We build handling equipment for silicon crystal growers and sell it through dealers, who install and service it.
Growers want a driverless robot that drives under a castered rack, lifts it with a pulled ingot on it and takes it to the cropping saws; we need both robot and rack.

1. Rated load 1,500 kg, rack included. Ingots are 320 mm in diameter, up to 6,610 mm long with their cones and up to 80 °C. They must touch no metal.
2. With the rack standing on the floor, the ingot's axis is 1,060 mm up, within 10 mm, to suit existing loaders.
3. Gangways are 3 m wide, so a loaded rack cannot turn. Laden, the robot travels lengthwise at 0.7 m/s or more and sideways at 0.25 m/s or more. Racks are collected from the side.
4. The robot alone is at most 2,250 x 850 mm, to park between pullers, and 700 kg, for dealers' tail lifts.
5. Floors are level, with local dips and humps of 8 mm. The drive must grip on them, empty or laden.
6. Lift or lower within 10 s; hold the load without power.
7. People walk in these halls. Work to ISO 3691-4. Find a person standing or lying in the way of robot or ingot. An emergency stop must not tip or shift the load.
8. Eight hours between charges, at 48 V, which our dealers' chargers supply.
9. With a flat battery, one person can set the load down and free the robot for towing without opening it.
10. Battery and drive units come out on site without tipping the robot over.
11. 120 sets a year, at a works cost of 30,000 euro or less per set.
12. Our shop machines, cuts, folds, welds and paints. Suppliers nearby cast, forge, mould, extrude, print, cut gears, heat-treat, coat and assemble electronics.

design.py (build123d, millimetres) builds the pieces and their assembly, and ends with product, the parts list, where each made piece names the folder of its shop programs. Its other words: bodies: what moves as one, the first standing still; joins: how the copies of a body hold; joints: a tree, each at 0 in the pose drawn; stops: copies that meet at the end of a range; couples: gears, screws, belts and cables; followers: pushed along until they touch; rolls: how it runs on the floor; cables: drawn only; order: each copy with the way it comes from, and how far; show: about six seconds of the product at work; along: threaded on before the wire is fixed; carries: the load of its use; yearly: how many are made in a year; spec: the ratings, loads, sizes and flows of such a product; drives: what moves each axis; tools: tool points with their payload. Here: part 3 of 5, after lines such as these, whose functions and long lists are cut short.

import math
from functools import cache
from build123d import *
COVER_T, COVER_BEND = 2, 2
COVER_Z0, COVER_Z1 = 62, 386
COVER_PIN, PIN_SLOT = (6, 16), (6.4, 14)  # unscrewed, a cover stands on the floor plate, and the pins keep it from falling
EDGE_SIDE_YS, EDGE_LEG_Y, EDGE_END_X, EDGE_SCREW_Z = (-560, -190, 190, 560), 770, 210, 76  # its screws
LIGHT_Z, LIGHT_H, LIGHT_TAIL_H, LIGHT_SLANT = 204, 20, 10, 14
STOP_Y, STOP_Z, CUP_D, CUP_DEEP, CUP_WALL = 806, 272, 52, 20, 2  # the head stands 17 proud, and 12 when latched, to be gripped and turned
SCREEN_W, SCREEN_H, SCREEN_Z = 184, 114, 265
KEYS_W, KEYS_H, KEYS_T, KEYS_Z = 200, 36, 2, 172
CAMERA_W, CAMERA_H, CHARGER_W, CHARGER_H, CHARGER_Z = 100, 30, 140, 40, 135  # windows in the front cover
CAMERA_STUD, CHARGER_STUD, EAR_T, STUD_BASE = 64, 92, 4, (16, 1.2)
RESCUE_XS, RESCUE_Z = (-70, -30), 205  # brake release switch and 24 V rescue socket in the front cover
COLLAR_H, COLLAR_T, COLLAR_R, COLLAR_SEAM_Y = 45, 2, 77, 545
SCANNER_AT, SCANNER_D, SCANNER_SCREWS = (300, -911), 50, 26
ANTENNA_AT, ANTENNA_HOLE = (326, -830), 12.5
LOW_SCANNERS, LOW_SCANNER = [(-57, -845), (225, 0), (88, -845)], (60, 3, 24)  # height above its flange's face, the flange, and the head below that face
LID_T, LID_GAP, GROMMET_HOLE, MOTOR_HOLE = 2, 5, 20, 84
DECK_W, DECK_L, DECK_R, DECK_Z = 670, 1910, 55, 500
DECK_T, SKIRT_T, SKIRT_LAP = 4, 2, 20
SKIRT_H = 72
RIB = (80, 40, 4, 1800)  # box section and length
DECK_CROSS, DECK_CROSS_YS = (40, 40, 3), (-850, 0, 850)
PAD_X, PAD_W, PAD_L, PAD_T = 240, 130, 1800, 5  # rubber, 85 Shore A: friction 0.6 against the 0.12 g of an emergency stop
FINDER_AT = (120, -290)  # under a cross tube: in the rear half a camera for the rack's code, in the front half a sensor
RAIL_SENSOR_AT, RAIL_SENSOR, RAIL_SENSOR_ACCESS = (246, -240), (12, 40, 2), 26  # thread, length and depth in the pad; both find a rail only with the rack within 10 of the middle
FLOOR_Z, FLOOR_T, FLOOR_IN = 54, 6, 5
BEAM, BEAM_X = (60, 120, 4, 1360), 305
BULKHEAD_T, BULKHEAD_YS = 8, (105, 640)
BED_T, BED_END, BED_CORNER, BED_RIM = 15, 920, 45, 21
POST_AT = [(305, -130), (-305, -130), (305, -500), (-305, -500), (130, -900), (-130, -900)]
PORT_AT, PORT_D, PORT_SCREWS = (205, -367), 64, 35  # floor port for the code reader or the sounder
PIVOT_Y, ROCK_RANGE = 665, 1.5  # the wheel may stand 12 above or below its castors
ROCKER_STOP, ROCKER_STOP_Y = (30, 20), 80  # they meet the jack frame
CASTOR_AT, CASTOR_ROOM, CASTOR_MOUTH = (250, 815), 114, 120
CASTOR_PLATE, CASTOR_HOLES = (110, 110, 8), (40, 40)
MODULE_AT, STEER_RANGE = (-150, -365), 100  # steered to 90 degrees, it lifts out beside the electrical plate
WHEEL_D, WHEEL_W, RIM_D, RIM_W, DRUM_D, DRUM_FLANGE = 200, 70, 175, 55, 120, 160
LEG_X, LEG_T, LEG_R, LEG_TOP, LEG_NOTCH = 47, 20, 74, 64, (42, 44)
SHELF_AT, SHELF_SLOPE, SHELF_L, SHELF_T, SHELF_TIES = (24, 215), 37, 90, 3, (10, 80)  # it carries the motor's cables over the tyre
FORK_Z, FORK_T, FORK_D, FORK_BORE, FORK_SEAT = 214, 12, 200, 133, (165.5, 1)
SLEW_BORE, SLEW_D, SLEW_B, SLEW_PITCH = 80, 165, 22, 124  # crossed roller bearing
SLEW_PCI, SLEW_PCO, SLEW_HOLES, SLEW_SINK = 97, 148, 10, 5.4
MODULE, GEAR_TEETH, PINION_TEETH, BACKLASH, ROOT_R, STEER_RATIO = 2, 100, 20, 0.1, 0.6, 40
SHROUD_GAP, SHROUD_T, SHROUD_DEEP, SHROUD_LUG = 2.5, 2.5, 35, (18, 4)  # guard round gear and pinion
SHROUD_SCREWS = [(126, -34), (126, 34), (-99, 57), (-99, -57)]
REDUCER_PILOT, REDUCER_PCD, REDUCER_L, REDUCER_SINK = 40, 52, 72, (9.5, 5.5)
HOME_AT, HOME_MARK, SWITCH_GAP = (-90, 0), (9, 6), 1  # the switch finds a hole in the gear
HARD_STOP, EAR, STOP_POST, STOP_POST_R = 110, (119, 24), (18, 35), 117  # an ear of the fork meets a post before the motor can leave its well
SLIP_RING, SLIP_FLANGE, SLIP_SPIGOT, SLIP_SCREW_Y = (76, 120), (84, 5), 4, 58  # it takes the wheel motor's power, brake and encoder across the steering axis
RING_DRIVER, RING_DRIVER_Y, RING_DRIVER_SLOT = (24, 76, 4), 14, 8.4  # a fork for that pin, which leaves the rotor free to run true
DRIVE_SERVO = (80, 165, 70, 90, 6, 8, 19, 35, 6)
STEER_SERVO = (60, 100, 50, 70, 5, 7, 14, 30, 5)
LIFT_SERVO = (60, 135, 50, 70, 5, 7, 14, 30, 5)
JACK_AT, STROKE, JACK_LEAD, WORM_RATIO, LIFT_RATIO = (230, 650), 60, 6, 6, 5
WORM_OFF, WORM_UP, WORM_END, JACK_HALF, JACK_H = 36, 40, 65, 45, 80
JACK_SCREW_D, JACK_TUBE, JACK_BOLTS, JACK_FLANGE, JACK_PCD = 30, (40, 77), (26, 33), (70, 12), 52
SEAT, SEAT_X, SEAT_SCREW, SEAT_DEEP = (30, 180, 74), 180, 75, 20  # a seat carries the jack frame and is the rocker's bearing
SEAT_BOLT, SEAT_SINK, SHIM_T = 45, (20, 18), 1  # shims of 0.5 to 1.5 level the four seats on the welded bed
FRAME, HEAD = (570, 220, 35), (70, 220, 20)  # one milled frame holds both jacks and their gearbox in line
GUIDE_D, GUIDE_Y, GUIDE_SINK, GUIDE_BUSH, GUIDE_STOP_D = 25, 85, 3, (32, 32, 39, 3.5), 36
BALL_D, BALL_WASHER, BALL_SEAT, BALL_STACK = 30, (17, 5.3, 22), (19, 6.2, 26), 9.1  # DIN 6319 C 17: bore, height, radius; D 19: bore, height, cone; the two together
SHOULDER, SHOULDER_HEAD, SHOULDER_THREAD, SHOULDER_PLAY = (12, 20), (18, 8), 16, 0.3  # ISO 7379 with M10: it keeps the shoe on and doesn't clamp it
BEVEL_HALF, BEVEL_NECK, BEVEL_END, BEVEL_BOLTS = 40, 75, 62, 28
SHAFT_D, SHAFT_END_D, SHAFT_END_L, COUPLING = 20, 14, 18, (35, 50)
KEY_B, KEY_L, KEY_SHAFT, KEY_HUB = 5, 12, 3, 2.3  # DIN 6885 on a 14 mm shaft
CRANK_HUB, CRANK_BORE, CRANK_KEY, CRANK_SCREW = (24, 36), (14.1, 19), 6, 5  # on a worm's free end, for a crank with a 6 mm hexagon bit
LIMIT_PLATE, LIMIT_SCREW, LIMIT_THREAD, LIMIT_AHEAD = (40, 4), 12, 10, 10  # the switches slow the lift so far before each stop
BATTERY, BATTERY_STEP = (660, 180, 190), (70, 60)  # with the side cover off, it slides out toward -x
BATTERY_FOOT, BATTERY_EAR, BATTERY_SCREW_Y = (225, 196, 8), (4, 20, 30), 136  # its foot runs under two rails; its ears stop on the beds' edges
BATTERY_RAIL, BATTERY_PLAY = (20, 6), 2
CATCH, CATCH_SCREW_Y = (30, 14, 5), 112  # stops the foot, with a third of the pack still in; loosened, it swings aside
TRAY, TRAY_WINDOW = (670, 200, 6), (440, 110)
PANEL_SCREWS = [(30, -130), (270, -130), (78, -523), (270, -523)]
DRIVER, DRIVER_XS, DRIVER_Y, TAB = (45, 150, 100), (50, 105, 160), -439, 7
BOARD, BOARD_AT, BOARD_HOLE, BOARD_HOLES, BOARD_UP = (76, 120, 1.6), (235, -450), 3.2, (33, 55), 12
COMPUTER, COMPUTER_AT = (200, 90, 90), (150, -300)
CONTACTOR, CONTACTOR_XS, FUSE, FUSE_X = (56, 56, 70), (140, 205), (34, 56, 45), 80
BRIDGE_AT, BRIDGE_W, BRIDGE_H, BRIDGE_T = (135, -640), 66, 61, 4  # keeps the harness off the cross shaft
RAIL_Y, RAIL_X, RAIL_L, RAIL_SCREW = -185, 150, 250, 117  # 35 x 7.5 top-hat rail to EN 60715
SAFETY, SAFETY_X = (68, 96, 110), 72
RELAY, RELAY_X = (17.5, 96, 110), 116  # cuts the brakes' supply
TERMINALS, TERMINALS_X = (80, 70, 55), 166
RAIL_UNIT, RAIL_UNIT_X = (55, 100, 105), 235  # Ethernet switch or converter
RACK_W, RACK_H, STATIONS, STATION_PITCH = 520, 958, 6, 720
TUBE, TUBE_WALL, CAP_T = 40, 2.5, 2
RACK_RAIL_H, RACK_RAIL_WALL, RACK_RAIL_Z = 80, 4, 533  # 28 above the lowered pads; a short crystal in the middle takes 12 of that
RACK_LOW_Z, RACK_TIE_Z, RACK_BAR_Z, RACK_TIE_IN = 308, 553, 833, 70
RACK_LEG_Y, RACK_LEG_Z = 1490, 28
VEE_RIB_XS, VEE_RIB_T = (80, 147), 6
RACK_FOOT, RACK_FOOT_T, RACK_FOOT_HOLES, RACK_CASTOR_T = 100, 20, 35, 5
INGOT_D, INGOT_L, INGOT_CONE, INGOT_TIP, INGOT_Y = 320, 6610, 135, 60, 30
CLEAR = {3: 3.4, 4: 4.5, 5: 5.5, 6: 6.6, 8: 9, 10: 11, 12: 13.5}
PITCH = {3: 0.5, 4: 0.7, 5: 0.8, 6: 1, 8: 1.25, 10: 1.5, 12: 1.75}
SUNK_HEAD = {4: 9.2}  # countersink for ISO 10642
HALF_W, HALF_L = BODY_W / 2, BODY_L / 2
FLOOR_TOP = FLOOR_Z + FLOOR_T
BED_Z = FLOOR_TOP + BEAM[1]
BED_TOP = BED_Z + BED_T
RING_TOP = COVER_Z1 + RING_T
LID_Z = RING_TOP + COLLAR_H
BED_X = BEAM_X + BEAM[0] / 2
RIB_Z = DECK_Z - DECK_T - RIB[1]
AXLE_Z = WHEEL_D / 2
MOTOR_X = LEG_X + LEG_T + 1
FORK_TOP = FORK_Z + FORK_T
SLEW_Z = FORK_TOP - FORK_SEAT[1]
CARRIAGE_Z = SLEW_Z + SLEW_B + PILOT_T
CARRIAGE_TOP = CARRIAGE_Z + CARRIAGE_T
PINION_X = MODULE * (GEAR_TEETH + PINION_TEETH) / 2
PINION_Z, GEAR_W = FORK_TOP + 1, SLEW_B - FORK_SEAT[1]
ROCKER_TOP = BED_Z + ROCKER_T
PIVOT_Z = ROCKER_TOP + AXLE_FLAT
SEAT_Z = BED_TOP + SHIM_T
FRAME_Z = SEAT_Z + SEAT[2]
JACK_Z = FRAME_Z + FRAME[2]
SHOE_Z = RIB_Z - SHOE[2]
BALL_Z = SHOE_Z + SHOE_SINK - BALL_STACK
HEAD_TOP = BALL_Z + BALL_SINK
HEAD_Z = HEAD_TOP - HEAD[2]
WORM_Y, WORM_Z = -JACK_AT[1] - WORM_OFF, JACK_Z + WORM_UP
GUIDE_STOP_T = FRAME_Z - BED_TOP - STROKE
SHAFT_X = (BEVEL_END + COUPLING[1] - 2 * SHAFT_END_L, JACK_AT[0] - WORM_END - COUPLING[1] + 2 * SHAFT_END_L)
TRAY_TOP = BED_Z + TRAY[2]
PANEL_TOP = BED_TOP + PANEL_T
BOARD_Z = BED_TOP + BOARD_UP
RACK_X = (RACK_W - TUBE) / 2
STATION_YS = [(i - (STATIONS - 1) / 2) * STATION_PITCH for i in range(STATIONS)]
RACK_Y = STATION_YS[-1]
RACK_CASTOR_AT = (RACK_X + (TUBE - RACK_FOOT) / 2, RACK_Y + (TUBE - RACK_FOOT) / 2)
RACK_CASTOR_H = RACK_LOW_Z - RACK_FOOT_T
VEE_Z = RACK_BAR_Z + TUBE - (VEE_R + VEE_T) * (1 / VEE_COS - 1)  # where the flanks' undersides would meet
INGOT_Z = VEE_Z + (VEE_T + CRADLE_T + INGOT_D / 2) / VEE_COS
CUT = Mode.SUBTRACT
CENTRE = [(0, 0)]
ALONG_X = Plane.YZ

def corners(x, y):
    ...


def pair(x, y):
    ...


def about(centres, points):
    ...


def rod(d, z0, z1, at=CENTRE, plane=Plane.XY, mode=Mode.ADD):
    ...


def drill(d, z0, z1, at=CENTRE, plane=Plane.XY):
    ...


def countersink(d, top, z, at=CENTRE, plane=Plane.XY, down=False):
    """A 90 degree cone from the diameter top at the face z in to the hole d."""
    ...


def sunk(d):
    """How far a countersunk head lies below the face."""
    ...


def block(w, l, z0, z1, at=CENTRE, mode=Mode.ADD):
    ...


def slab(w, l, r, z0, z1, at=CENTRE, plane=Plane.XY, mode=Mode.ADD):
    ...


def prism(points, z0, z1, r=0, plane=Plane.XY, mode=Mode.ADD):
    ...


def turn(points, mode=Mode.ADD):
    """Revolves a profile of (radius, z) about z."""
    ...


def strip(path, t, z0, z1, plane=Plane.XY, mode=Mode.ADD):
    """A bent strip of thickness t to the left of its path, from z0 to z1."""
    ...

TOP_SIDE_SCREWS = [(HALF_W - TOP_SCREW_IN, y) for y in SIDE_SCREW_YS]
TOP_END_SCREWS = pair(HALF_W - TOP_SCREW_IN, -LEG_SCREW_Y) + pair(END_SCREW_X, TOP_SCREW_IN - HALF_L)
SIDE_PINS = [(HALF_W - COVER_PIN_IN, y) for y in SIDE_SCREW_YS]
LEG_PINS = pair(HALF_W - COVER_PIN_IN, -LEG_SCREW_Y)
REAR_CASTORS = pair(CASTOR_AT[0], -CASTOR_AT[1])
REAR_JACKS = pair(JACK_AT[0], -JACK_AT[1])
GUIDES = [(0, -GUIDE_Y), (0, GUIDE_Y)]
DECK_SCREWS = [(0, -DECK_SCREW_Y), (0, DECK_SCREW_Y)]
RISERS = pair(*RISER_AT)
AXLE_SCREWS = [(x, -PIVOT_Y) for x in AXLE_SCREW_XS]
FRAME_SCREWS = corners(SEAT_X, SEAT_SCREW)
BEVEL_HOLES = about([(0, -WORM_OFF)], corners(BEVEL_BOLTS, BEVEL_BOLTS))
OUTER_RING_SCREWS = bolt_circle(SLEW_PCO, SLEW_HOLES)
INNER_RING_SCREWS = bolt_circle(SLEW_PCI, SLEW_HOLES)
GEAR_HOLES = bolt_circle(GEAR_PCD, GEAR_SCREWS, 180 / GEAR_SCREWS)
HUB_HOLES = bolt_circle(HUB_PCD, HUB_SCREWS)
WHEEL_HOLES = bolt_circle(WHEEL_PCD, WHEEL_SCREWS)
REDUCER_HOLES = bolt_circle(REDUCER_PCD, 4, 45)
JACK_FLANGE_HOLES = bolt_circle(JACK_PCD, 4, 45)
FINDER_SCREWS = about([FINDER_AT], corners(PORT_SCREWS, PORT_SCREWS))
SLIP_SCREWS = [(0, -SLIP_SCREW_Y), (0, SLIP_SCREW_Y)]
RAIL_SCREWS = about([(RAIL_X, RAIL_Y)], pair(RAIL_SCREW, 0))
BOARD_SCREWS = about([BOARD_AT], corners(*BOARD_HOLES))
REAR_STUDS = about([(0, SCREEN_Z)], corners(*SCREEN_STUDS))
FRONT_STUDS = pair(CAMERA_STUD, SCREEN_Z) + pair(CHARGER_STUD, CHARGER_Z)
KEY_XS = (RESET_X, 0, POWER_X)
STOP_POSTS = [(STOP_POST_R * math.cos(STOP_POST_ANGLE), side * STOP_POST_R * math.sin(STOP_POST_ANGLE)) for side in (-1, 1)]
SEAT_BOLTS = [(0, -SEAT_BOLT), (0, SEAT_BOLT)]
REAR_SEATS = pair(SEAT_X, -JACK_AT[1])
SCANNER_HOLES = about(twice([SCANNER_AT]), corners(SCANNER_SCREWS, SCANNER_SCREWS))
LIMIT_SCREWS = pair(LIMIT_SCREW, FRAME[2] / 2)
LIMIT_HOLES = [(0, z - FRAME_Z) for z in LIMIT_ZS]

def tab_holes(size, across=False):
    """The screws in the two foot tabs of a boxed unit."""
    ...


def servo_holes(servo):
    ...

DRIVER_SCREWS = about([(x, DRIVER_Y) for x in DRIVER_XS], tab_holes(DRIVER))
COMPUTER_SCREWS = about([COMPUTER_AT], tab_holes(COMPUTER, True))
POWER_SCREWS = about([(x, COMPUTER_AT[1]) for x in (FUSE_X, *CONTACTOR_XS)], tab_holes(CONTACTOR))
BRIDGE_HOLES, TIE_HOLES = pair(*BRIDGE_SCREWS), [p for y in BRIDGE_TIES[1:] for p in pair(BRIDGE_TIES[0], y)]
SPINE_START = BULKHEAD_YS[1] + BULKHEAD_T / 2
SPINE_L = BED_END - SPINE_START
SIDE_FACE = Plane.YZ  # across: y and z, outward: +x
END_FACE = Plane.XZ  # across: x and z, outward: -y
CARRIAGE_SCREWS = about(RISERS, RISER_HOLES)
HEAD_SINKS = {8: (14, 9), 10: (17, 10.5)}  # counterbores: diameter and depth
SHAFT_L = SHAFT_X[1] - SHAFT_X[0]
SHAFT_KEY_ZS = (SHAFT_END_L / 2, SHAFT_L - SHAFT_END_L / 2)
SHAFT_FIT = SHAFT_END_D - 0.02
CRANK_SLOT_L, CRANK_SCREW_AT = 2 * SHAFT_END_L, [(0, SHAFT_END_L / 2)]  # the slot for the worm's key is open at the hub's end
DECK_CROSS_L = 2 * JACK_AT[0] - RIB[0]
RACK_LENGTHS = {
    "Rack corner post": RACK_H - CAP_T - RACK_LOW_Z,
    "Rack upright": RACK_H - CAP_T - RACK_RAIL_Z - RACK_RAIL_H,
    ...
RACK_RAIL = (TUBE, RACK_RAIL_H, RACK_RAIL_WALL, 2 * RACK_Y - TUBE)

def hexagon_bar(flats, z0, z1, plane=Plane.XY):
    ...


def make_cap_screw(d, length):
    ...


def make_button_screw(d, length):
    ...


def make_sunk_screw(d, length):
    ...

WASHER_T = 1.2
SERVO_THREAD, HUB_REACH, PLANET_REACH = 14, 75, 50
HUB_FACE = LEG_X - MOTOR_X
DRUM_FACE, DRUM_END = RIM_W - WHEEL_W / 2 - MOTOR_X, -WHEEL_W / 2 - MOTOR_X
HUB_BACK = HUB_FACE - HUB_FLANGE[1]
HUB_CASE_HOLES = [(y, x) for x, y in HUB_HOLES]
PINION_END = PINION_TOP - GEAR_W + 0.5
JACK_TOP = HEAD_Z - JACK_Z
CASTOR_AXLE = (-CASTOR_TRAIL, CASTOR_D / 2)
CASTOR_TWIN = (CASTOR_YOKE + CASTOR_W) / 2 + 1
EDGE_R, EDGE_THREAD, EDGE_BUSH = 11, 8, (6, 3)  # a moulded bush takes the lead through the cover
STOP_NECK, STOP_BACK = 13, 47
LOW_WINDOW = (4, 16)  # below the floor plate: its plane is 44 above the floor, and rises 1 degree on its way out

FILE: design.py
@cache
def make_low_scanner():
    """Hangs in the floor plate, whose underside is z = 0."""
    (high, t, low), r, (top, bottom) = LOW_SCANNER, PORT_D / 2 - 1, LOW_WINDOW
    screws = corners(PORT_SCREWS, PORT_SCREWS)
    with BuildPart() as scanner:
        slab(2 * PORT_SCREWS + 12, 2 * PORT_SCREWS + 12, 6, -t, 0)
        turn([(0, high), (r, high), (r, -top), (r - 4, -top), (r - 6, -bottom), (r - 4, -bottom), (r - 4, 3 - low), (r - 7, -low), (0, -low)])
        drill(CLEAR[4], -t, 0, screws)
        countersink(CLEAR[4], SUNK_HEAD[4], -t, screws, down=True)
    return scanner.part


@cache
def make_antenna():
    with BuildPart() as puck:
        rod(36, 0, 10)
        fillet(puck.edges().group_by(Axis.Z)[-1], 5)
        rod(12, -12, 0)
    return puck.part


@cache
def make_barrel_sensor(d, length, nut_at):
    """Threaded barrel with its face at z = 0, looking down, and its locknut at nut_at."""
    with BuildPart() as sensor:
        rod(d, 0, length)
        hexagon_bar(d + 6, nut_at, nut_at + 4)
    return sensor.part


SENSOR_L, LIMIT_L, FINDER_L = 30, 50, 36
RAIL_SENSOR_NUT = PAD_T - RAIL_SENSOR[2] + DECK_T + RIB[2]  # inside the rib
PORT_UNIT, RACK_CAMERA = (55, 3), (45, 4)  # height and flange


@cache
def make_port_unit(high, flange_t):
    with BuildPart() as unit:
        slab(2 * PORT_SCREWS + 12, 2 * PORT_SCREWS + 12, 6, 0, flange_t)
        rod(PORT_D + 4, flange_t, high)
        drill(PORT_D - 14, 0, 2)
        drill(CLEAR[4], 0, flange_t, corners(PORT_SCREWS, PORT_SCREWS))
    return unit.part


BATTERY_PLUGS, TAB_T = {"power": 55, "charge": 0, "control": -55}, 3
BATTERY_PLUG_X, BATTERY_PLUG_Z, PLUG_UP = (BATTERY_STEP[0] - BATTERY[0]) / 2, BATTERY[2] - BATTERY_STEP[1], 12


@cache
def make_battery():
    (w, l, h), (ear_t, ear_w, ear_h) = BATTERY, BATTERY_EAR
    face, bar, screw = -BED_X - ear_t / 2, BED_TOP - TRAY_TOP + BATTERY_PLAY, BED_T / 2 - TRAY[2]
    with BuildPart() as pack:
        slab(w, l, 4, 0, h)
        block(*BATTERY_FOOT[:2], 0, BATTERY_FOOT[2], [((w - BATTERY_FOOT[0]) / 2, 0)])
        block(2 * BED_X - w, l - 8, bar, bar + ear_h, [(-w / 2, 0)])
        block(ear_t, 2 * BATTERY_SCREW_Y + ear_w, bar, bar + ear_h, [(face, 0)])
        block(ear_t, ear_w, -TRAY[2], bar, [(face, -BATTERY_SCREW_Y), (face, BATTERY_SCREW_Y)])
        drill(CLEAR[6], -BED_X - ear_t, -BED_X, pair(BATTERY_SCREW_Y, screw), ALONG_X)
        block(BATTERY_STEP[0], l, BATTERY_PLUG_Z, h, [(BATTERY_PLUG_X, 0)], CUT)
        block(24, 40, BATTERY_PLUG_Z, BATTERY_PLUG_Z + PLUG_UP, [(BATTERY_PLUG_X, y) for y in BATTERY_PLUGS.values()])
        strip([(-w / 2, 50), (-w / 2 - 30, 50, 6), (-w / 2 - 30, -50, 6), (-w / 2, -50)], 6, 70, 82)  # handle
    return pack.part


def sockets(size, count):
    """Keyed sockets in a row along y on top of a unit."""
    return [(0, (i - (count - 1) / 2) * size[1] / count) for i in range(count)]


@cache
def make_boxed_unit(size, count, across=False, fins=0):
    w, l, h = size
    with BuildPart() as unit:
        slab(w, l, 3, 0, h)
        block(w + 4 * TAB if across else min(w, 30), 30 if across else l + 4 * TAB, 0, TAB_T)
        drill(CLEAR[4], 0, TAB_T, tab_holes(size, across))
        for i in range(fins):
            block(10, l, 14 + 10 * i, 19 + 10 * i, pair(w / 2, 0), CUT)
        block(0.7 * w, 0.6 * l / count, h, h + PLUG_UP, sockets(size, count))
    return unit.part


RAIL_H = 7.5


@cache
def make_din_rail():
    half = [(12.5, 1), (12.5, RAIL_H), (17.5, RAIL_H), (17.5, RAIL_H - 1), (13.5, RAIL_H - 1), (13.5, 0)]
    with BuildPart() as rail:
        prism(half + [(-y, z) for y, z in half[::-1]], -RAIL_L / 2, RAIL_L / 2, plane=ALONG_X)
        drill(CLEAR[4], 0, 1, pair(RAIL_SCREW, 0))
    return rail.part


@cache
def make_rail_unit(size, count):
    w, l, h = size
    with BuildPart() as unit:
        slab(w, l, 2, RAIL_H - 4, h)
        block(w, 32, 0, RAIL_H, mode=CUT)  # the foot clips round the rail's lips
        block(w, 35, RAIL_H - 1, RAIL_H, mode=CUT)
        block(0.85 * w, 0.6 * l / count, h, h + PLUG_UP, sockets(size, count))
    return unit.part


# ---------------------------------------------------------------- where every copy stands
# The robot is the same after half a turn about z: its halves are laid out once, for the rear (y < 0).

X, Y, Z = Vector(1, 0, 0), Vector(0, 1, 0), Vector(0, 0, 1)
HERE, FRONT, OVER = Location(), Rot(0, 0, 180), Rot(180, 0, 0)
HALVES, ENDS = (HERE, FRONT), ("rear", "front")


def facing(origin, z_dir, x_dir):
    return Plane(origin, x_dir, z_dir).location


def both(*places):
    return [half * place for half in HALVES for place in places]


def on(z, points, frame=HERE, turned=HERE):
    return [frame * Pos(x, y, z) * turned for x, y in points]


def under(z, points, frame=HERE):
    return on(z, points, frame, OVER)


def each(frames, places):
    return [frame * place for frame in frames for place in places]


def end_panel(x, z):
    return facing((x, -HALF_L, z), -Y, X)


def along_x(x, y, z):
    return facing((x, y, z), X, Z)


def along_y(x, y, z):
    return facing((x, y, z), -Y, X)


UNIT = Pos(*MODULE_AT)
HUB = UNIT * along_x(MOTOR_X, 0, AXLE_Z)
RIM = UNIT * along_x(-WHEEL_W / 2, 0, AXLE_Z)
LEG = UNIT * facing((LEG_X, 0, AXLE_Z), X, Y)
STEERING = UNIT * Pos(PINION_X, 0, CARRIAGE_TOP + REDUCER_L)
MESH = Rot(0, 0, 180 / PINION_TEETH)
JACKS = both(*on(0, REAR_JACKS))
FRAME_AT, SEATS = Pos(0, -JACK_AT[1]), both(*on(0, REAR_SEATS))
PIVOT = Pos(0, -PIVOT_Y, PIVOT_Z)
BEVEL = along_y(0, WORM_Y - BEVEL_NECK, WORM_Z)
LIFT_MOTOR = BEVEL * Rot(0, 0, 90)
CROSS_SHAFTS = [along_x(x, WORM_Y, WORM_Z) for x in (-SHAFT_X[1], SHAFT_X[0])]
COUPLINGS = both(*each(CROSS_SHAFTS, [Pos(0, 0, z) for z in (SHAFT_END_L - COUPLING[1], SHAFT_L - SHAFT_END_L)]))
LIMITS = facing((FRAME[0] / 2, GUIDE_Y - JACK_AT[1], FRAME_Z), X, Y)
LIMIT_REACH = FRAME[0] / 2 - JACK_AT[0] - GUIDE_STOP_D / 2 - SWITCH_GAP
CASTORS = on(0, REAR_CASTORS + pair(*CASTOR_AT), turned=FRONT)
STOPS = both(*[facing((hand * (HALF_W - COVER_T - CUP_DEEP), -STOP_Y, STOP_Z), hand * X, Y) for hand in (-1, 1)])
STUDS = [facing((x, side * (HALF_L - COVER_T), z), -side * Y, X) for side, points in ((-1, REAR_STUDS), (1, FRONT_STUDS)) for x, z in points]
KEYS = [end_panel(x, KEYS_Z) for x in KEY_XS]
RESCUE = [FRONT * end_panel(x, RESCUE_Z) for x in RESCUE_XS]
HOME_Z, FINDER_Z = SLEW_Z + SLEW_B + SWITCH_GAP, DECK_Z - 1
RAIL_SENSOR_Z = DECK_Z + PAD_T - RAIL_SENSOR[2]
CRANK_YS = (WORM_Y, -WORM_Y)
CRANKS = [along_x(JACK_AT[0] + WORM_END - SHAFT_END_L, y, WORM_Z) for y in CRANK_YS]
RACK_CASTORS = on(0, pair(RACK_CASTOR_AT[0], -RACK_CASTOR_AT[1]) + pair(*RACK_CASTOR_AT))

RACK_POSTS = [p for y in STATION_YS for p in pair(RACK_X, y)]
RACK_LEGS = pair(RACK_X, -RACK_LEG_Y) + pair(RACK_X, RACK_LEG_Y)
RACK_TIE_YS = [y if abs(y) == RACK_Y else y - math.copysign(RACK_TIE_IN, y) for y in STATION_YS]
RACK_CROSS = [(y, RACK_BAR_Z) for y in STATION_YS] + [(y, RACK_TIE_Z) for y in RACK_TIE_YS] + [(y, RACK_LOW_Z) for y in (-RACK_Y, -RACK_LEG_Y, RACK_LEG_Y, RACK_Y)]
FLANKS = each([Pos(0, y) for y in STATION_YS], HALVES)
IN_COVER = -COVER_T


def on_bed_edge(y, out=0):
    """On the beds' edge where the battery comes out."""
    return facing((-BED_X - out, y, BED_Z + BED_T / 2), -X, -Y)


AT = {
    "Floor plate": [Pos(0, 0, FLOOR_Z)],
    "Side beam": both(along_y(BEAM_X, BEAM[3] / 2, FLOOR_TOP + BEAM[1] / 2)),
    "Bulkhead": both(*[along_y(0, BULKHEAD_T / 2 - y, FLOOR_TOP + BEAM[1] / 2) for y in BULKHEAD_YS]),
    "Spine": both(facing((-BULKHEAD_T / 2, -SPINE_START - SPINE_L / 2, FLOOR_TOP + BEAM[1] / 2), X, Y)),
    "Bed plate": both(Pos(0, 0, BED_Z)),
    "Battery tray": [Pos(0, 0, BED_Z)],
    "Battery rail": both(Pos(0, -(BATTERY[1] + BATTERY_RAIL[0]) / 2 - BATTERY_PLAY, BED_TOP) * Rot(0, 0, 90)),
    "Frame post": both(*on(BED_TOP, POST_AT)),
    "Top ring": [Pos(0, 0, COVER_Z1)],
    "Collar": both(Pos(0, 0, RING_TOP)),
    "Cover pin": both(*on(FLOOR_Z, SIDE_PINS + LEG_PINS)),

    "Rocker": both(Pos(0, 0, BED_Z)),
    "Carriage riser": both(*on(ROCKER_TOP, RISERS, UNIT)),
    "Rocker stop": both(*on(ROCKER_TOP, [(0, side * ROCKER_STOP_Y - PIVOT_Y) for side in (-1, 1)])),
    "Rocker axle": both(PIVOT * along_x(0, 0, 0)),
    "Axle screw": both(*under(BED_Z, AXLE_SCREWS)),
    "Pivot bush": both(*[PIVOT * facing((hand * (SEAT_X - SEAT[0] / 2), 0, 0), -hand * X, Z) for hand in (-1, 1)]),
    "Seat shim": each(SEATS, [Pos(0, 0, BED_TOP)]),
    "Jack seat": each(SEATS, [Pos(0, 0, SEAT_Z)]),
    "Seat screw": each(SEATS, on(FRAME_Z - SEAT_SINK[1], SEAT_BOLTS)),
    "Castor": CASTORS,
    "Castor wheel": each(CASTORS, [along_x(side * CASTOR_TWIN, *CASTOR_AXLE) for side in (-1, 1)]),
    "Castor screw": each(CASTORS, under(BED_Z - CASTOR_PLATE[2], corners(*CASTOR_HOLES))),

    "Fork plate": both(UNIT * Pos(0, 0, FORK_Z)),
    "Fork leg": both(LEG),
    "Cable shelf": both(UNIT * Pos(SHELF_AT[0], 0, SHELF_AT[1]) * Rot(0, SHELF_SLOPE, 0)),
    "Ring driver": both(UNIT * Pos(0, 0, FORK_Z - RING_DRIVER[2])),
    "Hub": both(HUB),
    "Hub screw": both(*on(LEG_T, HUB_HOLES, LEG)),
    "Drive motor screw": both(*on(DRIVE_SERVO[5], servo_holes(DRIVE_SERVO), HUB)),
    "Wheel": both(RIM),
    "Wheel screw": both(*under(0, WHEEL_HOLES, RIM)),
    "Slewing ring": both(UNIT * Pos(0, 0, SLEW_Z)),
    "Outer ring screw": both(*on(SLEW_Z + SLEW_B - SLEW_SINK, OUTER_RING_SCREWS, UNIT)),
    "Steering gear": both(UNIT * Pos(0, 0, FORK_TOP)),
    "Gear screw": both(*under(FORK_Z, GEAR_HOLES, UNIT)),
    "Bearing pilot": both(UNIT * Pos(0, 0, SLEW_Z + SLEW_B)),
    "Carriage": both(UNIT * Pos(0, 0, CARRIAGE_Z)),
    "Inner ring screw": both(*on(CARRIAGE_TOP, INNER_RING_SCREWS, UNIT)),
    "Steering unit": both(STEERING),
    "Planetary output": both(STEERING * MESH),
    "Planetary screw": both(*under(CARRIAGE_Z + REDUCER_SINK[1], REDUCER_HOLES, UNIT * Pos(PINION_X, 0))),
    "Steering motor screw": both(*on(STEER_SERVO[5], servo_holes(STEER_SERVO), STEERING)),
    "Steering pinion": both(UNIT * Pos(PINION_X, 0, PINION_Z) * MESH),
    "Pinion washer": both(UNIT * Pos(PINION_X, 0, PINION_Z - WASHER_T)),
    "Pinion screw": both(*under(PINION_Z - WASHER_T, [(PINION_X, 0)], UNIT)),
    "Home switch": both(*on(HOME_Z, [HOME_AT], UNIT)),
    "Stop post": both(*on(CARRIAGE_Z - STOP_POST[1], STOP_POSTS, UNIT)),
    "Stop post screw": both(*on(CARRIAGE_TOP, STOP_POSTS, UNIT)),
    "Gear guard": both(UNIT * Pos(0, 0, CARRIAGE_Z)),
    "Gear guard screw": both(*under(CARRIAGE_Z - SHROUD_LUG[1], SHROUD_SCREWS, UNIT)),
    "Carriage screw": both(*on(CARRIAGE_TOP, CARRIAGE_SCREWS, UNIT)),
    "Slip ring": both(UNIT * Pos(0, 0, CARRIAGE_TOP)),
    "Slip ring screw": both(*on(CARRIAGE_TOP + SLIP_FLANGE[1], SLIP_SCREWS, UNIT)),

    "Jack frame": both(FRAME_AT * Pos(0, 0, FRAME_Z)),
    "Frame screw": both(*on(JACK_Z, FRAME_SCREWS, FRAME_AT)),
    "Guide bush": each(JACKS, on(JACK_Z, GUIDES)),
    "Jack": each(JACKS, [Pos(0, 0, JACK_Z)]),
    "Jack bolt": each(JACKS, under(FRAME_Z, corners(*JACK_BOLTS))),
    "Jack head": each(JACKS, [Pos(0, 0, HEAD_Z)]),
    "Head screw": each(JACKS, on(HEAD_TOP - HEAD_SINKS[8][1], JACK_FLANGE_HOLES)),
    "Guide shaft": each(JACKS, on(BED_TOP + GUIDE_STOP_T, GUIDES)),
    "Guide screw": each(JACKS, on(HEAD_TOP - HEAD_SINKS[10][1], GUIDES)),
    "Guide stop": each(JACKS, on(BED_TOP, GUIDES)),
    "Guide stop screw": each(JACKS, under(BED_TOP + HEAD_SINKS[10][1], GUIDES)),
    "Conical seat": each(JACKS, [Pos(0, 0, BALL_Z)]),
    "Spherical washer": each(JACKS, [Pos(0, 0, BALL_Z + BALL_STACK)]),
    "Deck shoe": each(JACKS, [Pos(0, 0, SHOE_Z)]),
    "Shoulder screw": each(JACKS, [Pos(0, 0, BALL_Z)]),
    "Bevel case": both(BEVEL),
    "Bevel output": both(Pos(0, WORM_Y, WORM_Z)),
    "Bevel screw": both(*under(FRAME_Z, BEVEL_HOLES, FRAME_AT)),
    "Lift motor": both(LIFT_MOTOR),
    "Lift motor screw": both(*on(LIFT_SERVO[5], servo_holes(LIFT_SERVO), LIFT_MOTOR)),
    "Cross shaft": both(*CROSS_SHAFTS),
    "Shaft key": both(*each(CROSS_SHAFTS, [facing((SHAFT_END_D / 2 - KEY_SHAFT, 0, z), X, Z) for z in SHAFT_KEY_ZS])),
    "Coupling hub": each(COUPLINGS, [HERE, Pos(0, 0, COUPLING[1]) * OVER]),
    "Coupling spider": COUPLINGS,
    "Limit plate": both(LIMITS),
    "Limit plate screw": both(*on(LIMIT_PLATE[1], LIMIT_SCREWS, LIMITS)),
    "Deck switch": both(*on(-LIMIT_REACH, LIMIT_HOLES[:1], LIMITS)),
    "Limit switch": both(*on(-LIMIT_REACH, LIMIT_HOLES[1:], LIMITS)),
    "Crank hub": CRANKS,
    "Crank screw": each(CRANKS, on(SHAFT_FIT / 2 + CRANK_SCREW, CRANK_SCREW_AT, END_FACE.location)),

    "Deck plate": [Pos(0, 0, DECK_Z - DECK_T)],
    "Deck skirt": both(Pos(0, 0, DECK_Z - SKIRT_H)),
    "Deck rib": both(along_y(JACK_AT[0], RIB[3] / 2, RIB_Z + RIB[1] / 2)),
    "Deck cross tube": [along_x(-DECK_CROSS_L / 2, y, RIB_Z + RIB[1] / 2) for y in DECK_CROSS_YS],
    "Deck screw": each(JACKS, on(RIB_Z + RIB[2], DECK_SCREWS)),
    "Deck pad": both(Pos(PAD_X, 0, DECK_Z)),
    "Rack camera": under(DECK_Z - DECK_T, [FINDER_AT]),
    "Camera screw": under(DECK_Z - DECK_T - RACK_CAMERA[1], FINDER_SCREWS),
    "Rack sensor": under(FINDER_Z, [FINDER_AT], FRONT),
    "Rail sensor": both(*under(RAIL_SENSOR_Z, [RAIL_SENSOR_AT])),

    "Battery": [Pos(0, 0, TRAY_TOP)],
    "Battery screw": [on_bed_edge(side * BATTERY_SCREW_Y, BATTERY_EAR[0]) for side in (-1, 1)],
    "Battery catch": [on_bed_edge(-CATCH_SCREW_Y)],
    "Catch screw": [on_bed_edge(-CATCH_SCREW_Y, CATCH[2])],
    "Code reader": on(FLOOR_TOP, [PORT_AT]),
    "Sounder": on(FLOOR_TOP, [PORT_AT], FRONT),
    "Port screw": both(*on(FLOOR_TOP + PORT_UNIT[1], about([PORT_AT], corners(PORT_SCREWS, PORT_SCREWS)))),
    "Electrical plate": both(Pos(0, 0, BED_TOP)),
    "Plate screw": both(*on(PANEL_TOP, PANEL_SCREWS)),
    "Cable bridge": both(Pos(*BRIDGE_AT, JACK_Z)),
    "Bridge screw": both(*on(JACK_Z + BRIDGE_T, BRIDGE_HOLES, Pos(*BRIDGE_AT))),
    "Plate grommet": both(*on(BED_TOP, [PORT_AT])),
    "Servo driver": both(*on(PANEL_TOP, [(x, DRIVER_Y) for x in DRIVER_XS])),
    "Computer": on(PANEL_TOP, [COMPUTER_AT]),
    "Main fuse": on(PANEL_TOP, [(FUSE_X, COMPUTER_AT[1])], FRONT),
    "Contactor": on(PANEL_TOP, [(x, COMPUTER_AT[1]) for x in CONTACTOR_XS], FRONT),
    "Unit screw": on(PANEL_TOP + TAB_T, DRIVER_SCREWS + COMPUTER_SCREWS) + on(PANEL_TOP + TAB_T, DRIVER_SCREWS + POWER_SCREWS, FRONT),
    "DIN rail": both(Pos(RAIL_X, RAIL_Y, PANEL_TOP)),
    "Rail screw": both(*on(PANEL_TOP + 1, RAIL_SCREWS)),
    "Safety controller": both(Pos(SAFETY_X, RAIL_Y, PANEL_TOP)),
    "Brake relay": both(Pos(RELAY_X, RAIL_Y, PANEL_TOP)),
    "Terminal block": both(Pos(TERMINALS_X, RAIL_Y, PANEL_TOP)),
    "Ethernet switch": [Pos(RAIL_UNIT_X, RAIL_Y, PANEL_TOP)],
    "Converter": [FRONT * Pos(RAIL_UNIT_X, RAIL_Y, PANEL_TOP)],
    "Board standoff": both(*on(BED_TOP, BOARD_SCREWS)),
    "Interface board": both(Pos(*BOARD_AT, BOARD_Z)),
    "Board screw": both(*on(BOARD_Z + BOARD[2], BOARD_SCREWS)),
    "Laser scanner": both(Pos(*SCANNER_AT, COVER_Z1)),
    "Scanner screw": on(RING_TOP, SCANNER_HOLES),
    "Low scanner": both(*on(FLOOR_Z, LOW_SCANNERS)),
    "Low scanner screw": both(*under(FLOOR_Z - LOW_SCANNER[1] + sunk(4), about(LOW_SCANNERS, corners(PORT_SCREWS, PORT_SCREWS)))),
    "Antenna": both(Pos(*ANTENNA_AT, RING_TOP)),
    "Antenna nut": both(*under(COVER_Z1, [ANTENNA_AT])),

    "Half": both(HERE),
    "Side cover nut": both(*under(COVER_Z1 - COVER_T, TOP_SIDE_SCREWS)),
    "End cover nut": both(*under(COVER_Z1 - COVER_T, TOP_END_SCREWS)),
    "Top cover screw": both(*on(RING_TOP - sunk(4), TOP_SIDE_SCREWS + TOP_END_SCREWS)),
    "Side edge screw": both(*[facing((HALF_W - COVER_T, y, EDGE_SCREW_Z), -X, Y) for y in EDGE_SIDE_YS]),
    "Leg edge screw": both(*[facing((hand * (HALF_W - COVER_T), -EDGE_LEG_Y, EDGE_SCREW_Z), -hand * X, Y) for hand in (-1, 1)]),
    "End edge screw": both(*under(IN_COVER, pair(EDGE_END_X, 0), end_panel(0, EDGE_SCREW_Z))),
    "LED strip": both(Pos(0, 0, LIGHT_Z) * Rot(0, 180, 0), Pos(0, 0, LIGHT_Z)),
    "Button cup": each(STOPS, [Pos(0, 0, -CUP_WALL)]),
    "Stop button": STOPS,
    "Stop button nut": each(STOPS, [Pos(0, 0, -CUP_WALL) * OVER]),
    "Weld stud": STUDS,
    "Stud nut": each(STUDS, [Pos(0, 0, STUD_BASE[1] + EAR_T)]),
    "Touch screen": [end_panel(0, SCREEN_Z)],
    "Button strip": [end_panel(0, KEYS_Z)],
    "Panel key": each(KEYS, [Pos(0, 0, KEYS_T)]),
    "Panel nut": each(KEYS + RESCUE, [Pos(0, 0, IN_COVER) * OVER]),
    "Release switch": RESCUE[:1],
    "Rescue socket": RESCUE[1:],
    "Crank plug": [along_x(HALF_W, y, WORM_Z) for y in CRANK_YS],
    "Depth camera": [FRONT * end_panel(0, SCREEN_Z)],
    "Charge block": [FRONT * end_panel(0, CHARGER_Z)],
    "Plus contact": [FRONT * end_panel(CHARGER_W / 4, CHARGER_Z)],
    "Minus contact": [FRONT * end_panel(-CHARGER_W / 4, CHARGER_Z)],
    "Lid standoff": both(*on(RING_TOP, POST_AT)),
    "Lid": [Pos(0, 0, LID_Z)],
    "Finger guard": both(Pos(0, 0, LID_Z + LID_T)),
    "Lid grommet": both(*on(LID_Z, [FINDER_AT, RAIL_SENSOR_AT])),
    "Lid screw": both(*on(LID_Z + LID_T, POST_AT)),

    "Rack rail": [along_y(x, RACK_RAIL[3] / 2, RACK_RAIL_Z + RACK_RAIL_H / 2) for x in (-RACK_X, RACK_X)],
    "Rack corner post": on(RACK_LOW_Z, RACK_POSTS[:2] + RACK_POSTS[-2:]),
    "Rack upright": on(RACK_RAIL_Z + RACK_RAIL_H, RACK_POSTS[2:-2]),
    "Rack leg": on(RACK_LEG_Z + CAP_T, RACK_LEGS),
    "Rack cross tube": [along_x(TUBE / 2 - RACK_X, y, z + TUBE / 2) for y, z in RACK_CROSS],
    "Rack side tube": [along_y(x, y, RACK_LOW_Z + TUBE / 2) for y in (-RACK_LEG_Y - TUBE / 2, RACK_Y - TUBE / 2) for x in (-RACK_X, RACK_X)],
    "Tube cap": on(RACK_H - CAP_T, RACK_POSTS) + on(RACK_LEG_Z, RACK_LEGS),
    "Castor pad": each(RACK_CASTORS, [Pos(0, 0, RACK_CASTOR_H)]),
    "Cradle vee": [Pos(0, y, VEE_Z) for y in STATION_YS],
    "Short cradle rib": each(FLANKS, [Pos(VEE_RIB_XS[0], 0, RACK_BAR_Z + TUBE)]),
    "Tall cradle rib": each(FLANKS, [Pos(VEE_RIB_XS[1], 0, RACK_BAR_Z + TUBE)]),
    "Cradle pad": each(FLANKS, [Pos(0, 0, VEE_Z)]),
    "Rack castor": RACK_CASTORS,
    "Rack castor screw": each(RACK_CASTORS, under(RACK_CASTOR_H - RACK_CASTOR_T, corners(RACK_FOOT_HOLES, RACK_FOOT_HOLES))),
    "Ingot": [Pos(0, INGOT_Y, INGOT_Z) * Rot(90, 0, 0)],
}
for group, members in {
    "Castor": ["Castor plate", "Castor fork"],
    "Hub": ["Hub case", "Hub drum", "Hub input", "Drive motor", "Drive rotor"],
    "Wheel": ["Wheel rim", "Tyre"],
    "Slewing ring": ["Slewing outer ring", "Slewing inner ring"],
    "Slip ring": ["Slip ring stator", "Slip ring rotor"],
    "Steering unit": ["Planetary case", "Planetary input", "Steering motor", "Steering rotor"],
    "Jack": ["Jack housing", "Jack worm", "Jack wheel", "Jack spindle"],
    "Lift motor": ["Lift rotor", "Bevel input"],
    "Half": ["Side cover", "Side edge", "End edge", "Left lens", "Right lens"],
    "Stop button": ["Stop button body", "Stop button head", "Stop button contacts"],
    "Touch screen": ["Screen glass"],
    "Rack castor": ["Rack castor plate", "Rack castor head", "Rack castor arms", "Rack castor pedal", "Rack castor wheel"],
}.items():
    AT.update(dict.fromkeys(members, AT[group]))
AT.update({"Rear cover": [HERE], "Front cover": [FRONT], "Reset button": AT["Panel key"][:1], "Service socket": AT["Panel key"][1:2], "Power button": AT["Panel key"][2:]})


def of(name, share=0, shares=1):
    """The names of a piece's copies; or of one of several equal shares of them, such as one half's or one jack's."""
    count = len(AT[name]) // shares
    return [f"{name}-{share * count + i + 1}" for i in range(count)]


def all_of(*names, share=0, shares=1):
    return [copy for name in names for copy in of(name, share, shares)]


def spot(place, x=0, y=0, z=0):
    return [round(v, 3) for v in (place * Pos(x, y, z)).position]


def way(place, direction):
    return [round(v, 6) for v in (place * Pos(direction)).position - place.position]


# ---------------------------------------------------------------- pieces

STEEL, TUBING, SHEET = "structural steel S355", "mild steel S235", "steel DC01"
BLACK, WHITE, BLUE = "#1d1d1f paint", "#f4f4f4 paint", "#1766c0 paint"
MADE = {
    (STEEL, BLACK): ["Floor plate", "Side beam", "Bulkhead", "Spine", "Bed plate", "Battery tray", "Top ring", "Deck plate", "Deck rib",
                     "Fork plate", "Fork leg", "Rocker", "Carriage riser", "Rocker stop"],
    (TUBING, BLACK): ["Frame post", "Battery rail", "Deck cross tube", "Button cup", "Cable shelf", "Ring driver"],
    (SHEET, BLACK): ["Collar", "Deck skirt"],
    (SHEET, WHITE): ["Side cover", "Rear cover", "Front cover"],
    ("aluminium 5052-H32", BLACK): ["Lid", "Finger guard"],
    (STEEL, "zinc steel"): ["Carriage", "Jack seat", "Jack head", "Deck shoe", "Wheel rim"],
    (TUBING, "zinc steel"): ["Limit plate", "Cable bridge", "Battery catch"],
    (SHEET, "zinc steel"): ["Seat shim"],
    ("free-cutting steel 11SMnPb30", "zinc steel"): ["Guide stop"],
    ("steel C45", "blackened steel"): ["Bearing pilot", "Cross shaft", "Stop post", "Rocker axle", "Crank hub"],
    ("alloy steel 42CrMo4", "blackened steel"): ["Steering gear"],
    ("case-hardening steel 16MnCr5", "blackened steel"): ["Steering pinion"],
    ("hardened shaft steel", "chrome"): ["Guide shaft"],
    ("aluminium 6061-T6", "aluminium"): ["Jack frame"],
    ("aluminium 5052-H32", "aluminium"): ["Electrical plate"],
    ("PA12", "#e4e2da plastic"): ["Gear guard"],
    ("FR4", "green"): ["Interface board"],
    ("acrylic", "#a8ecf6 plastic"): ["Left lens", "Right lens"],
    ("acrylic", "black plastic"): ["Button strip"],
    ("rubber EPDM", "#2c2c2e rubber"): ["Deck pad"],
    ("rubber EPDM", "#eeeeea rubber"): ["Cradle pad"],
    (STEEL, BLUE): ["Rack rail", "Cradle vee", "Short cradle rib", "Tall cradle rib"],
    (TUBING, BLUE): [*RACK_LENGTHS, "Tube cap", "Castor pad"],
}
MATERIAL = {name: material for (material, _), names in MADE.items() for name in names}

# Every screw that goes into metal is set with medium-strength threadlocker.
CAP_SCREWS = {
    "Castor screw": (10, 25), "Hub screw": (8, 30), "Drive motor screw": (6, 20), "Wheel screw": (8, 65), "Outer ring screw": (5, 25),
    "Gear screw": (5, 25), "Inner ring screw": (5, 30), "Planetary screw": (5, 20), "Steering motor screw": (5, 16), "Pinion screw": (5, 12),
    "Axle screw": (10, 35), "Seat screw": (12, 70), "Carriage screw": (12, 35), "Frame screw": (10, 50), "Jack bolt": (8, 45), "Head screw": (8, 20), "Guide screw": (10, 20),
    "Guide stop screw": (10, 20), "Bevel screw": (8, 45), "Lift motor screw": (5, 16), "Limit plate screw": (5, 12),
    "Deck screw": (12, 20), "Battery screw": (6, 16), "Catch screw": (6, 16), "Port screw": (4, 8), "Camera screw": (4, 8), "Plate screw": (6, 16), "Unit screw": (4, 8), "Rail screw": (4, 6),
    "Board screw": (3, 8), "Bridge screw": (6, 16), "Stop post screw": (10, 30), "Gear guard screw": (5, 12), "Slip ring screw": (5, 16),
}
BUTTON_SCREWS = {"Scanner screw": (4, 10), "Lid screw": (5, 10), "Side edge screw": (4, 8), "Leg edge screw": (4, 8), "End edge screw": (4, 8)}
SUNK_SCREWS = {"Top cover screw": (4, 10), "Low scanner screw": (4, 10)}
SCREWS = {**CAP_SCREWS, **BUTTON_SCREWS, **SUNK_SCREWS}


def make_screw(name):
    return (make_cap_screw if name in CAP_SCREWS else make_button_screw if name in BUTTON_SCREWS else make_sunk_screw)(*SCREWS[name])


def thread(d, z0, z1, at=CENTRE, plane=Plane.XY, male=False, pitch=None):
    return [{"male": male, "d": d, "pitch": pitch or PITCH[d], "from": spot(plane.location, x, y, z0), "to": spot(plane.location, x, y, z1)} for x, y in at]


def bought(name, finish, grams, material="steel", *threads):
    return {"bought": name, "finish": finish, "grams": grams, "material": material, **({"threads": sum(threads, [])} if threads else {})}


def motor_threads(servo):
    return thread(servo[4], 0, -SERVO_THREAD, servo_holes(servo))

def piece_list():
    hub = "planetary wheel hub gearbox 25:1, 220 N m peak, 800 kg, with sealed wheel bearings"
    planetary = "planetary reducer 60 mm, 40:1, 32 N m, keyed 14 mm shaft"
    bevel = "hypoid bevel gearbox 80 mm, 5:1, 25 N m, keyed 14 mm through shaft"
    jack = "worm gearbox screw jack 10 kN, 6:1, self-locking lead screw Tr30 x 6"
    drive = "servo motor 48 V 1 kW, 80 mm flange, 3.2 N m, 3000 rpm, with encoder and 24 V spring brake of 4 N m"
    steer = "servo motor 48 V 400 W, 60 mm flange, 1.27 N m, 3000 rpm, with absolute encoder"
    lift = "servo motor 48 V 400 W, 60 mm flange, 1.27 N m, 3000 rpm, with absolute encoder and 24 V spring brake"
    slewing = "bolted crossed roller bearing 80 x 165 x 22, static 50.9 kN"
    castor = "heavy-duty twin-wheel swivel castor, top plate 110 x 110, 180 high, offset 35, crowned polyurethane wheels 125 x 40, 900 kg"
    coupling = "flexible jaw coupling 35 x 50, keyed bores 14, spider of 98 Shore A, 12 N m"
    slip_ring = "slip ring 76 x 120, sealed: 4 ways of 50 A for a 48 V motor, 2 of 2 A for its brake, 8 screened for its encoder"
    ball = "spherical washer with conical seat, DIN 6319 C 17 and D 19, case-hardened, greased"
    rack_castor = "swing-arm swivel castor with brake, 200 x 50, 288 high, plate 100 x 100, 800 kg"
    stop = "emergency stop button for a 22 mm hole, fluted 40 mm mushroom, twist release, two opening contacts, 24 V"
    screen, charger = "touch screen 7 inch, 24 V 8 W, for rear mounting", "charging contact block, two poles, 60 V 60 A"
    switch, edge = "inductive proximity switch M8 x 1, 24 V, range 2 mm, with locknut", "safety edge 30 x 15, EPDM on an aluminium rail, 24 V, with lead"
    key_thread = thread(19, -24, 0, male=True, pitch=1)
    pieces = {name: {"folder": name.lower().replace(" ", "_"), "material": material, "finish": finish} for (material, finish), names in MADE.items() for name in names}
    for standard, screws in (("ISO4762", CAP_SCREWS), ("ISO7380", BUTTON_SCREWS), ("ISO10642", SUNK_SCREWS)):
        pieces.update({name: {"bought": f"{standard} M{d}x{length}"} for name, (d, length) in screws.items()})
    for name in ("Scanner screw", "Top cover screw"):
        pieces[name]["finish"] = "blackened steel"
    return {
        **pieces,
        "Side cover nut": {"bought": "CLINCH M4"}, "End cover nut": {"bought": "CLINCH M4"},
        "Rack castor screw": {"bought": "ISO4017 M8x16"}, "Stud nut": {"bought": "ISO4032 M4"}, "Board standoff": {"bought": f"STANDOFF M3x{BOARD_UP}"},
        "Weld stud": bought("projection weld stud M4 x 12 on a 16 mm base, steel 4.8, unplated", "steel", 3, TUBING, thread(4, 2, 12, male=True)),
        "Lid standoff": bought("male-female hexagon standoff M5 x 45 + 8, 8 across flats, brass", "brass", 20, "brass", thread(5, -8, 0, male=True), thread(5, COLLAR_H, COLLAR_H - 12)),
        "Pinion washer": bought("large or penny washer M5, 20 x 1.2, zinc steel", "zinc steel", 3),
        "Shaft key": bought("parallel key DIN6885 A 5 x 5 x 12, steel C45", "bright steel", 2, "steel C45"),
        "Crank screw": {"bought": f"ISO4026 M{CRANK_SCREW}x{CRANK_SCREW}"},
        "Shoulder screw": bought("shoulder screw 12 x 20, M10, ISO 7379, 12.9", "blackened steel", 40, "alloy steel 12.9", thread(10, -3, -SHOULDER_THREAD, male=True)),
        "Spherical washer": bought(ball, "blackened steel", 13, "case-hardened steel"), "Conical seat": bought(ball, "blackened steel", 18, "case-hardened steel"),
        "Crank plug": bought("push-in blanking grommet 10, for 2 mm sheet", "#f4f4f4 rubber", 1, "rubber"),
        "Cover pin": bought("grooved pin {} x {}, half-length taper grooved, steel, ISO 8745".format(*COVER_PIN), "zinc steel", 3.5, "mild steel"),
        "Plate grommet": bought("push-in cable grommet 20 x 14, for 6 mm plate", "black rubber", 2, "rubber"),
        "Lid grommet": bought("push-in cable grommet 20 x 14, for 2 mm sheet", "black rubber", 2, "rubber"),
        "Pivot bush": bought("flanged bush 25 x 32 x 32, flange 39 x 3.5, bronze with graphite plugs", "bronze", 90, "bronze"),
        "Guide bush": bought("flanged sintered bush 25 x 32 x 32, flange 39 x 3.5", "bronze", 80, "bronze"),
        "Coupling hub": bought(coupling, "aluminium", 45, "aluminium"), "Coupling spider": bought(coupling, "#b02820 plastic", 6, "polyurethane"),
        "Castor plate": bought(castor, "zinc steel", 1500), "Castor fork": bought(castor, "zinc steel", 2000),
        "Castor wheel": bought(castor, "#2a2a2c plastic", 1700, "polyurethane on cast iron"),
        "Tyre": bought("polyurethane tread 200 x 70, 93 Shore A, 800 kg, cast on the rim by a wheel coater", "#d2601a plastic", 620, "polyurethane"),
        "Hub case": bought(hub, "blackened steel", 4300, "steel", motor_threads(DRIVE_SERVO), thread(8, HUB_FACE, HUB_BACK, HUB_CASE_HOLES)),
        "Hub drum": bought(hub, "blackened steel", 4400, "steel", thread(8, DRUM_FACE, HUB_BACK - 2, WHEEL_HOLES)),
        "Hub input": bought(hub, "bright steel", 180),
        "Drive motor": bought(drive, "#26262a paint", 3000, "aluminium"), "Drive rotor": bought(drive, "bright steel", 1100),
        "Slewing outer ring": bought(slewing, "ground steel", 1479, "bearing steel"),
        "Slewing inner ring": bought(slewing, "ground steel", 1121, "bearing steel", thread(5, SLEW_B, 0, INNER_RING_SCREWS)),
        "Slip ring stator": bought(slip_ring, "aluminium", 650, "aluminium"), "Slip ring rotor": bought(slip_ring, "bright steel", 750),
        "Planetary case": bought(planetary, "aluminium", 800, "steel", motor_threads(STEER_SERVO), thread(5, -REDUCER_L, 13 - REDUCER_L, REDUCER_HOLES)),
        "Planetary output": bought(planetary, "bright steel", 300, "steel", thread(5, PINION_END, PINION_END + 14)),
        "Planetary input": bought(planetary, "bright steel", 90),
        "Steering motor": bought(steer, "#26262a paint", 950, "aluminium"), "Steering rotor": bought(steer, "bright steel", 350),
        "Bevel case": bought(bevel, "aluminium", 2300, "aluminium", motor_threads(LIFT_SERVO),
                             thread(8, BEVEL_HALF, BEVEL_HALF - 13, about([(0, -BEVEL_NECK)], corners(BEVEL_BOLTS, BEVEL_BOLTS)), END_FACE)),
        "Bevel output": bought(bevel, "bright steel", 460), "Bevel input": bought(bevel, "bright steel", 90),
        "Lift motor": bought(lift, "#26262a paint", 1350, "aluminium"), "Lift rotor": bought(lift, "bright steel", 450),
        "Jack housing": bought(jack, "#24479a paint", 3100, "cast iron", thread(8, 0, 14, corners(*JACK_BOLTS))),
        "Jack worm": bought(jack, "bright steel", 320), "Jack wheel": bought(jack, "bronze", 340, "bronze"),
        "Jack spindle": bought(jack, "bright steel", 1300, "steel", thread(8, JACK_TOP, JACK_TOP - JACK_FLANGE[1], JACK_FLANGE_HOLES)),
        "Home switch": bought(switch, "nickel", 20, "brass", thread(8, 0, CARRIAGE_TOP - HOME_Z, male=True, pitch=1)),
        "Limit switch": bought(switch, "nickel", 20, "brass", thread(8, 0, LIMIT_REACH + LIMIT_PLATE[1], male=True, pitch=1)),
        "Deck switch": bought("inductive safety switch M8 x 1, 24 V, two outputs, PL d, range 2 mm, with locknut", "nickel", 20, "brass",
                              thread(8, 0, LIMIT_REACH + LIMIT_PLATE[1], male=True, pitch=1)),
        "Rail sensor": bought("inductive safety switch M12 x 1, 24 V, two outputs, PL d, range 4 mm, with locknut", "nickel", 30, "brass",
                              thread(RAIL_SENSOR[0], 0, RAIL_SENSOR_NUT, male=True, pitch=1)),
        "Rack sensor": bought("photoelectric sensor M18 x 1, 24 V, with locknut", "nickel", 45, "brass", thread(18, 0, FINDER_Z - DECK_Z + DECK_T, male=True, pitch=1)),
        "Rack camera": bought("code camera 24 V 3 W, Ethernet with passive PoE, short range, flange 82 x 82", "#2a6a48 paint", 200, "aluminium"),
        "Battery": bought("lithium iron phosphate battery 48 V 80 Ah, 200 A, with protection board, thermistors, isolator and a switched, fused charge port", "#5a5e64 paint", 45000),
        "Servo driver": bought("servo driver 48 V, 30 A, 90 A peak, CANopen, with 24 V logic supply, braking resistor, encoder output, safe torque off, and a brake output with its own 24 V supply and a release input", "#3a3f48 paint", 700, "aluminium"),
        "Computer": bought("fanless navigation computer 24 V 45 W, with inertial unit, CAN and WLAN", "aluminium", 1900, "aluminium"),
        "Main fuse": bought("fuse holder 80 V with a 100 A main fuse and a 10 A converter fuse", "black plastic", 120, "PA6-GF30"),
        "Contactor": bought("DC contactor 200 A, coil 24 V 2 W, with precharge and mirror contact", "#e0dccf plastic", 430, "PA6-GF30"),
        "DIN rail": bought("top-hat rail EN 60715, 35 x 7.5 x 250", "zinc steel", 85),
        "Safety controller": bought("two-channel safety controller 24 V 6 W, with 24 safe inputs, 8 safe outputs and two encoder inputs for safe speed and safe stop 1, clip for 35 mm rail", "#e8c010 plastic", 420, "PC"),
        "Brake relay": bought("safety relay 24 V 2 W, PL e, two force-guided relays in series, two paths of 6 A and a feedback contact, clip for 35 mm rail", "#e8c010 plastic", 150, "PC"),
        "Terminal block": bought("fused distribution terminal block 48 V 125 A and 24 V 15 A, clip for 35 mm rail", "#9a9da2 plastic", 350, "PA6"),
        "Ethernet switch": bought("Ethernet switch 24 V 5 W, 8 ports, four with fused 24 V passive PoE of 30 W in all, clip for 35 mm rail", "#4a5058 paint", 400, "aluminium"),
        "Converter": bought("DC converter 48 V to 24 V 15 A, clip for 35 mm rail", "aluminium", 750, "aluminium"),
        "Code reader": bought("floor code camera 24 V 3 W, Ethernet with passive PoE, flange 82 x 82", "#2a6a48 paint", 220, "aluminium"),
        "Sounder": bought("voice sounder 24 V 5 W, flange 82 x 82", "black plastic", 200, "ABS"),
        "Laser scanner": bought("safety laser scanner 270 degrees, 24 V 4 W, with switched fields and Ethernet data output", "#141416 plastic", 450, "aluminium", thread(4, 0, -8, corners(SCANNER_SCREWS, SCANNER_SCREWS))),
        "Low scanner": bought("safety laser scanner 270 degrees, PL d, 24 V 4 W, switched protective fields to 4 m, with a link for a second scanner, flange 82 x 82", "#141416 plastic", 400, "aluminium"),
        "Antenna": bought("WLAN puck antenna 36 x 10, stud M12 x 1", "#55555a plastic", 30, "ASA", thread(12, -12, 0, male=True, pitch=1)),
        "Antenna nut": bought("thin panel nut M12x1, hexagon 17, 4 thick, brass", "nickel", 5, "brass", thread(12, 0, 4, pitch=1)),
        "Side edge": bought(edge + ", 1355 long", "#222224 plastic", 650, "aluminium", thread(4, HALF_W, HALF_W + EDGE_THREAD, [(y, EDGE_SCREW_Z) for y in EDGE_SIDE_YS], SIDE_FACE)),
        "End edge": bought(edge + ", bent to a U", "#222224 plastic", 620, "aluminium", thread(4, HALF_L, HALF_L + EDGE_THREAD, pair(EDGE_END_X, EDGE_SCREW_Z), END_FACE),
                           *[thread(4, hand * HALF_W, hand * (HALF_W + EDGE_THREAD), [(-EDGE_LEG_Y, EDGE_SCREW_Z)], SIDE_FACE) for hand in (-1, 1)]),
        "LED strip": bought("LED strip 24 V 4 W, cyan, 36 x 5, potted in clear polyurethane", "#a8ecf6 plastic", 70, "TPU"),
        "Stop button body": bought(stop, "black plastic", 14, "pa6", thread(22, -STOP_NECK, -0.5, male=True, pitch=1.5)),
        "Stop button head": bought(stop, "#d8202a plastic", 14, "pa6"), "Stop button contacts": bought(stop, "grey plastic", 28, "pa6"),
        "Stop button nut": bought(stop, "grey plastic", 4, "pa6", thread(22, 0, 6, pitch=1.5)),
        "Touch screen": bought(screen, "black plastic", 650, "ABS"), "Screen glass": bought(screen, "#34536e plastic", 40, "glass"),
        "Reset button": bought("panel push button 19 mm, momentary, flush, lit 24 V, green", "#58b060 plastic", 25, "stainless steel", key_thread),
        "Power button": bought("panel push button 19 mm, latching, flush, lit 24 V", "stainless steel", 25, "stainless steel", key_thread),
        "Service socket": bought("USB panel socket 19 mm", "#55555a plastic", 20, "PA6", key_thread),
        "Release switch": bought("panel key switch 19 mm, maintained, two contacts, 24 V 5 A", "nickel", 30, "brass", key_thread),
        "Rescue socket": bought("keyed panel socket 19 mm, two poles, 24 V 10 A", "black plastic", 20, "PA6", key_thread),
        "Panel nut": bought("panel nut M19 x 1", "nickel", 4, "brass", thread(19, 0, 3, pitch=1)),
        "Depth camera": bought("depth camera 24 V 6 W, Ethernet with passive PoE, for rear mounting", "#141416 plastic", 300, "aluminium"),
        "Charge block": bought(charger, "black plastic", 420, "PA6-GF30"),
        "Plus contact": bought(charger, "copper", 50, "copper"), "Minus contact": bought(charger, "copper", 50, "copper"),
        "Rack castor plate": bought(rack_castor, BLUE, 900), "Rack castor head": bought(rack_castor, BLUE, 1500),
        "Rack castor arms": bought(rack_castor, "zinc steel", 1800), "Rack castor pedal": bought(rack_castor, "zinc steel", 400),
        "Rack castor wheel": bought(rack_castor, "#1a1a1a plastic", 2100, "PA6"),
        "Ingot": {**bought("silicon crystal 320 x 6610, as pulled", "#e4e6ea paint", 1208000, "silicon"), "prop": True},
    }


# ---------------------------------------------------------------- mechanism

def body_list():
    bodies = {"chassis": of("Floor plate")}
    for h, end in enumerate(ENDS):
        def half(*names):
            return all_of(*names, share=h, shares=2)

        bodies.update({
            f"{end} rocker": half("Rocker", "Carriage riser", "Rocker stop", "Rocker axle", "Axle screw", "Castor plate", "Castor screw", "Carriage", "Carriage screw",
                                  "Bearing pilot", "Slewing inner ring", "Inner ring screw", "Planetary case", "Planetary screw", "Steering motor",
                                  "Steering motor screw", "Home switch", "Stop post", "Stop post screw", "Gear guard", "Gear guard screw", "Slip ring stator", "Slip ring screw"),
            f"{end} fork": half("Fork plate", "Fork leg", "Cable shelf", "Slewing outer ring", "Outer ring screw", "Steering gear", "Gear screw", "Hub case", "Hub screw",
                                "Drive motor", "Drive motor screw", "Ring driver", "Slip ring rotor"),
            f"{end} wheel": half("Hub drum", "Wheel rim", "Tyre", "Wheel screw"),
            f"{end} drive rotor": half("Drive rotor", "Hub input"),
            f"{end} pinion": half("Planetary output", "Steering pinion", "Pinion washer", "Pinion screw"),
            f"{end} steering rotor": half("Steering rotor", "Planetary input"),
            f"{end} lift shaft": half("Bevel output", "Coupling hub", "Coupling spider", "Cross shaft", "Shaft key", "Jack worm", "Crank hub", "Crank screw"),
            f"{end} lift rotor": half("Lift rotor", "Bevel input"),
        })
    bodies["deck"] = all_of("Deck plate", "Deck skirt", "Deck rib", "Deck cross tube", "Deck screw", "Deck pad", "Rack camera", "Camera screw", "Rack sensor", "Rail sensor",
                            "Jack spindle", "Jack head", "Head screw", "Guide shaft", "Guide screw", "Guide stop", "Guide stop screw",
                            "Conical seat", "Spherical washer", "Deck shoe", "Shoulder screw")
    bodies["rack"] = all_of("Rack rail", *RACK_LENGTHS, "Tube cap", "Castor pad", "Cradle vee", "Short cradle rib", "Tall cradle rib", "Cradle pad",
                            "Rack castor plate", "Rack castor screw", "Ingot")
    for i in range(4):
        bodies.update({
            f"jack wheel {i + 1}": of("Jack wheel", i, 4),
            f"castor fork {i + 1}": of("Castor fork", i, 4),
            f"rack fork {i + 1}": all_of("Rack castor head", "Rack castor arms", "Rack castor pedal", share=i, shares=4),
            f"rack wheel {i + 1}": of("Rack castor wheel", i, 4),
        })
    bodies.update({f"castor wheel {n}": [copy] for n, copy in enumerate(of("Castor wheel"), 1)})
    return bodies
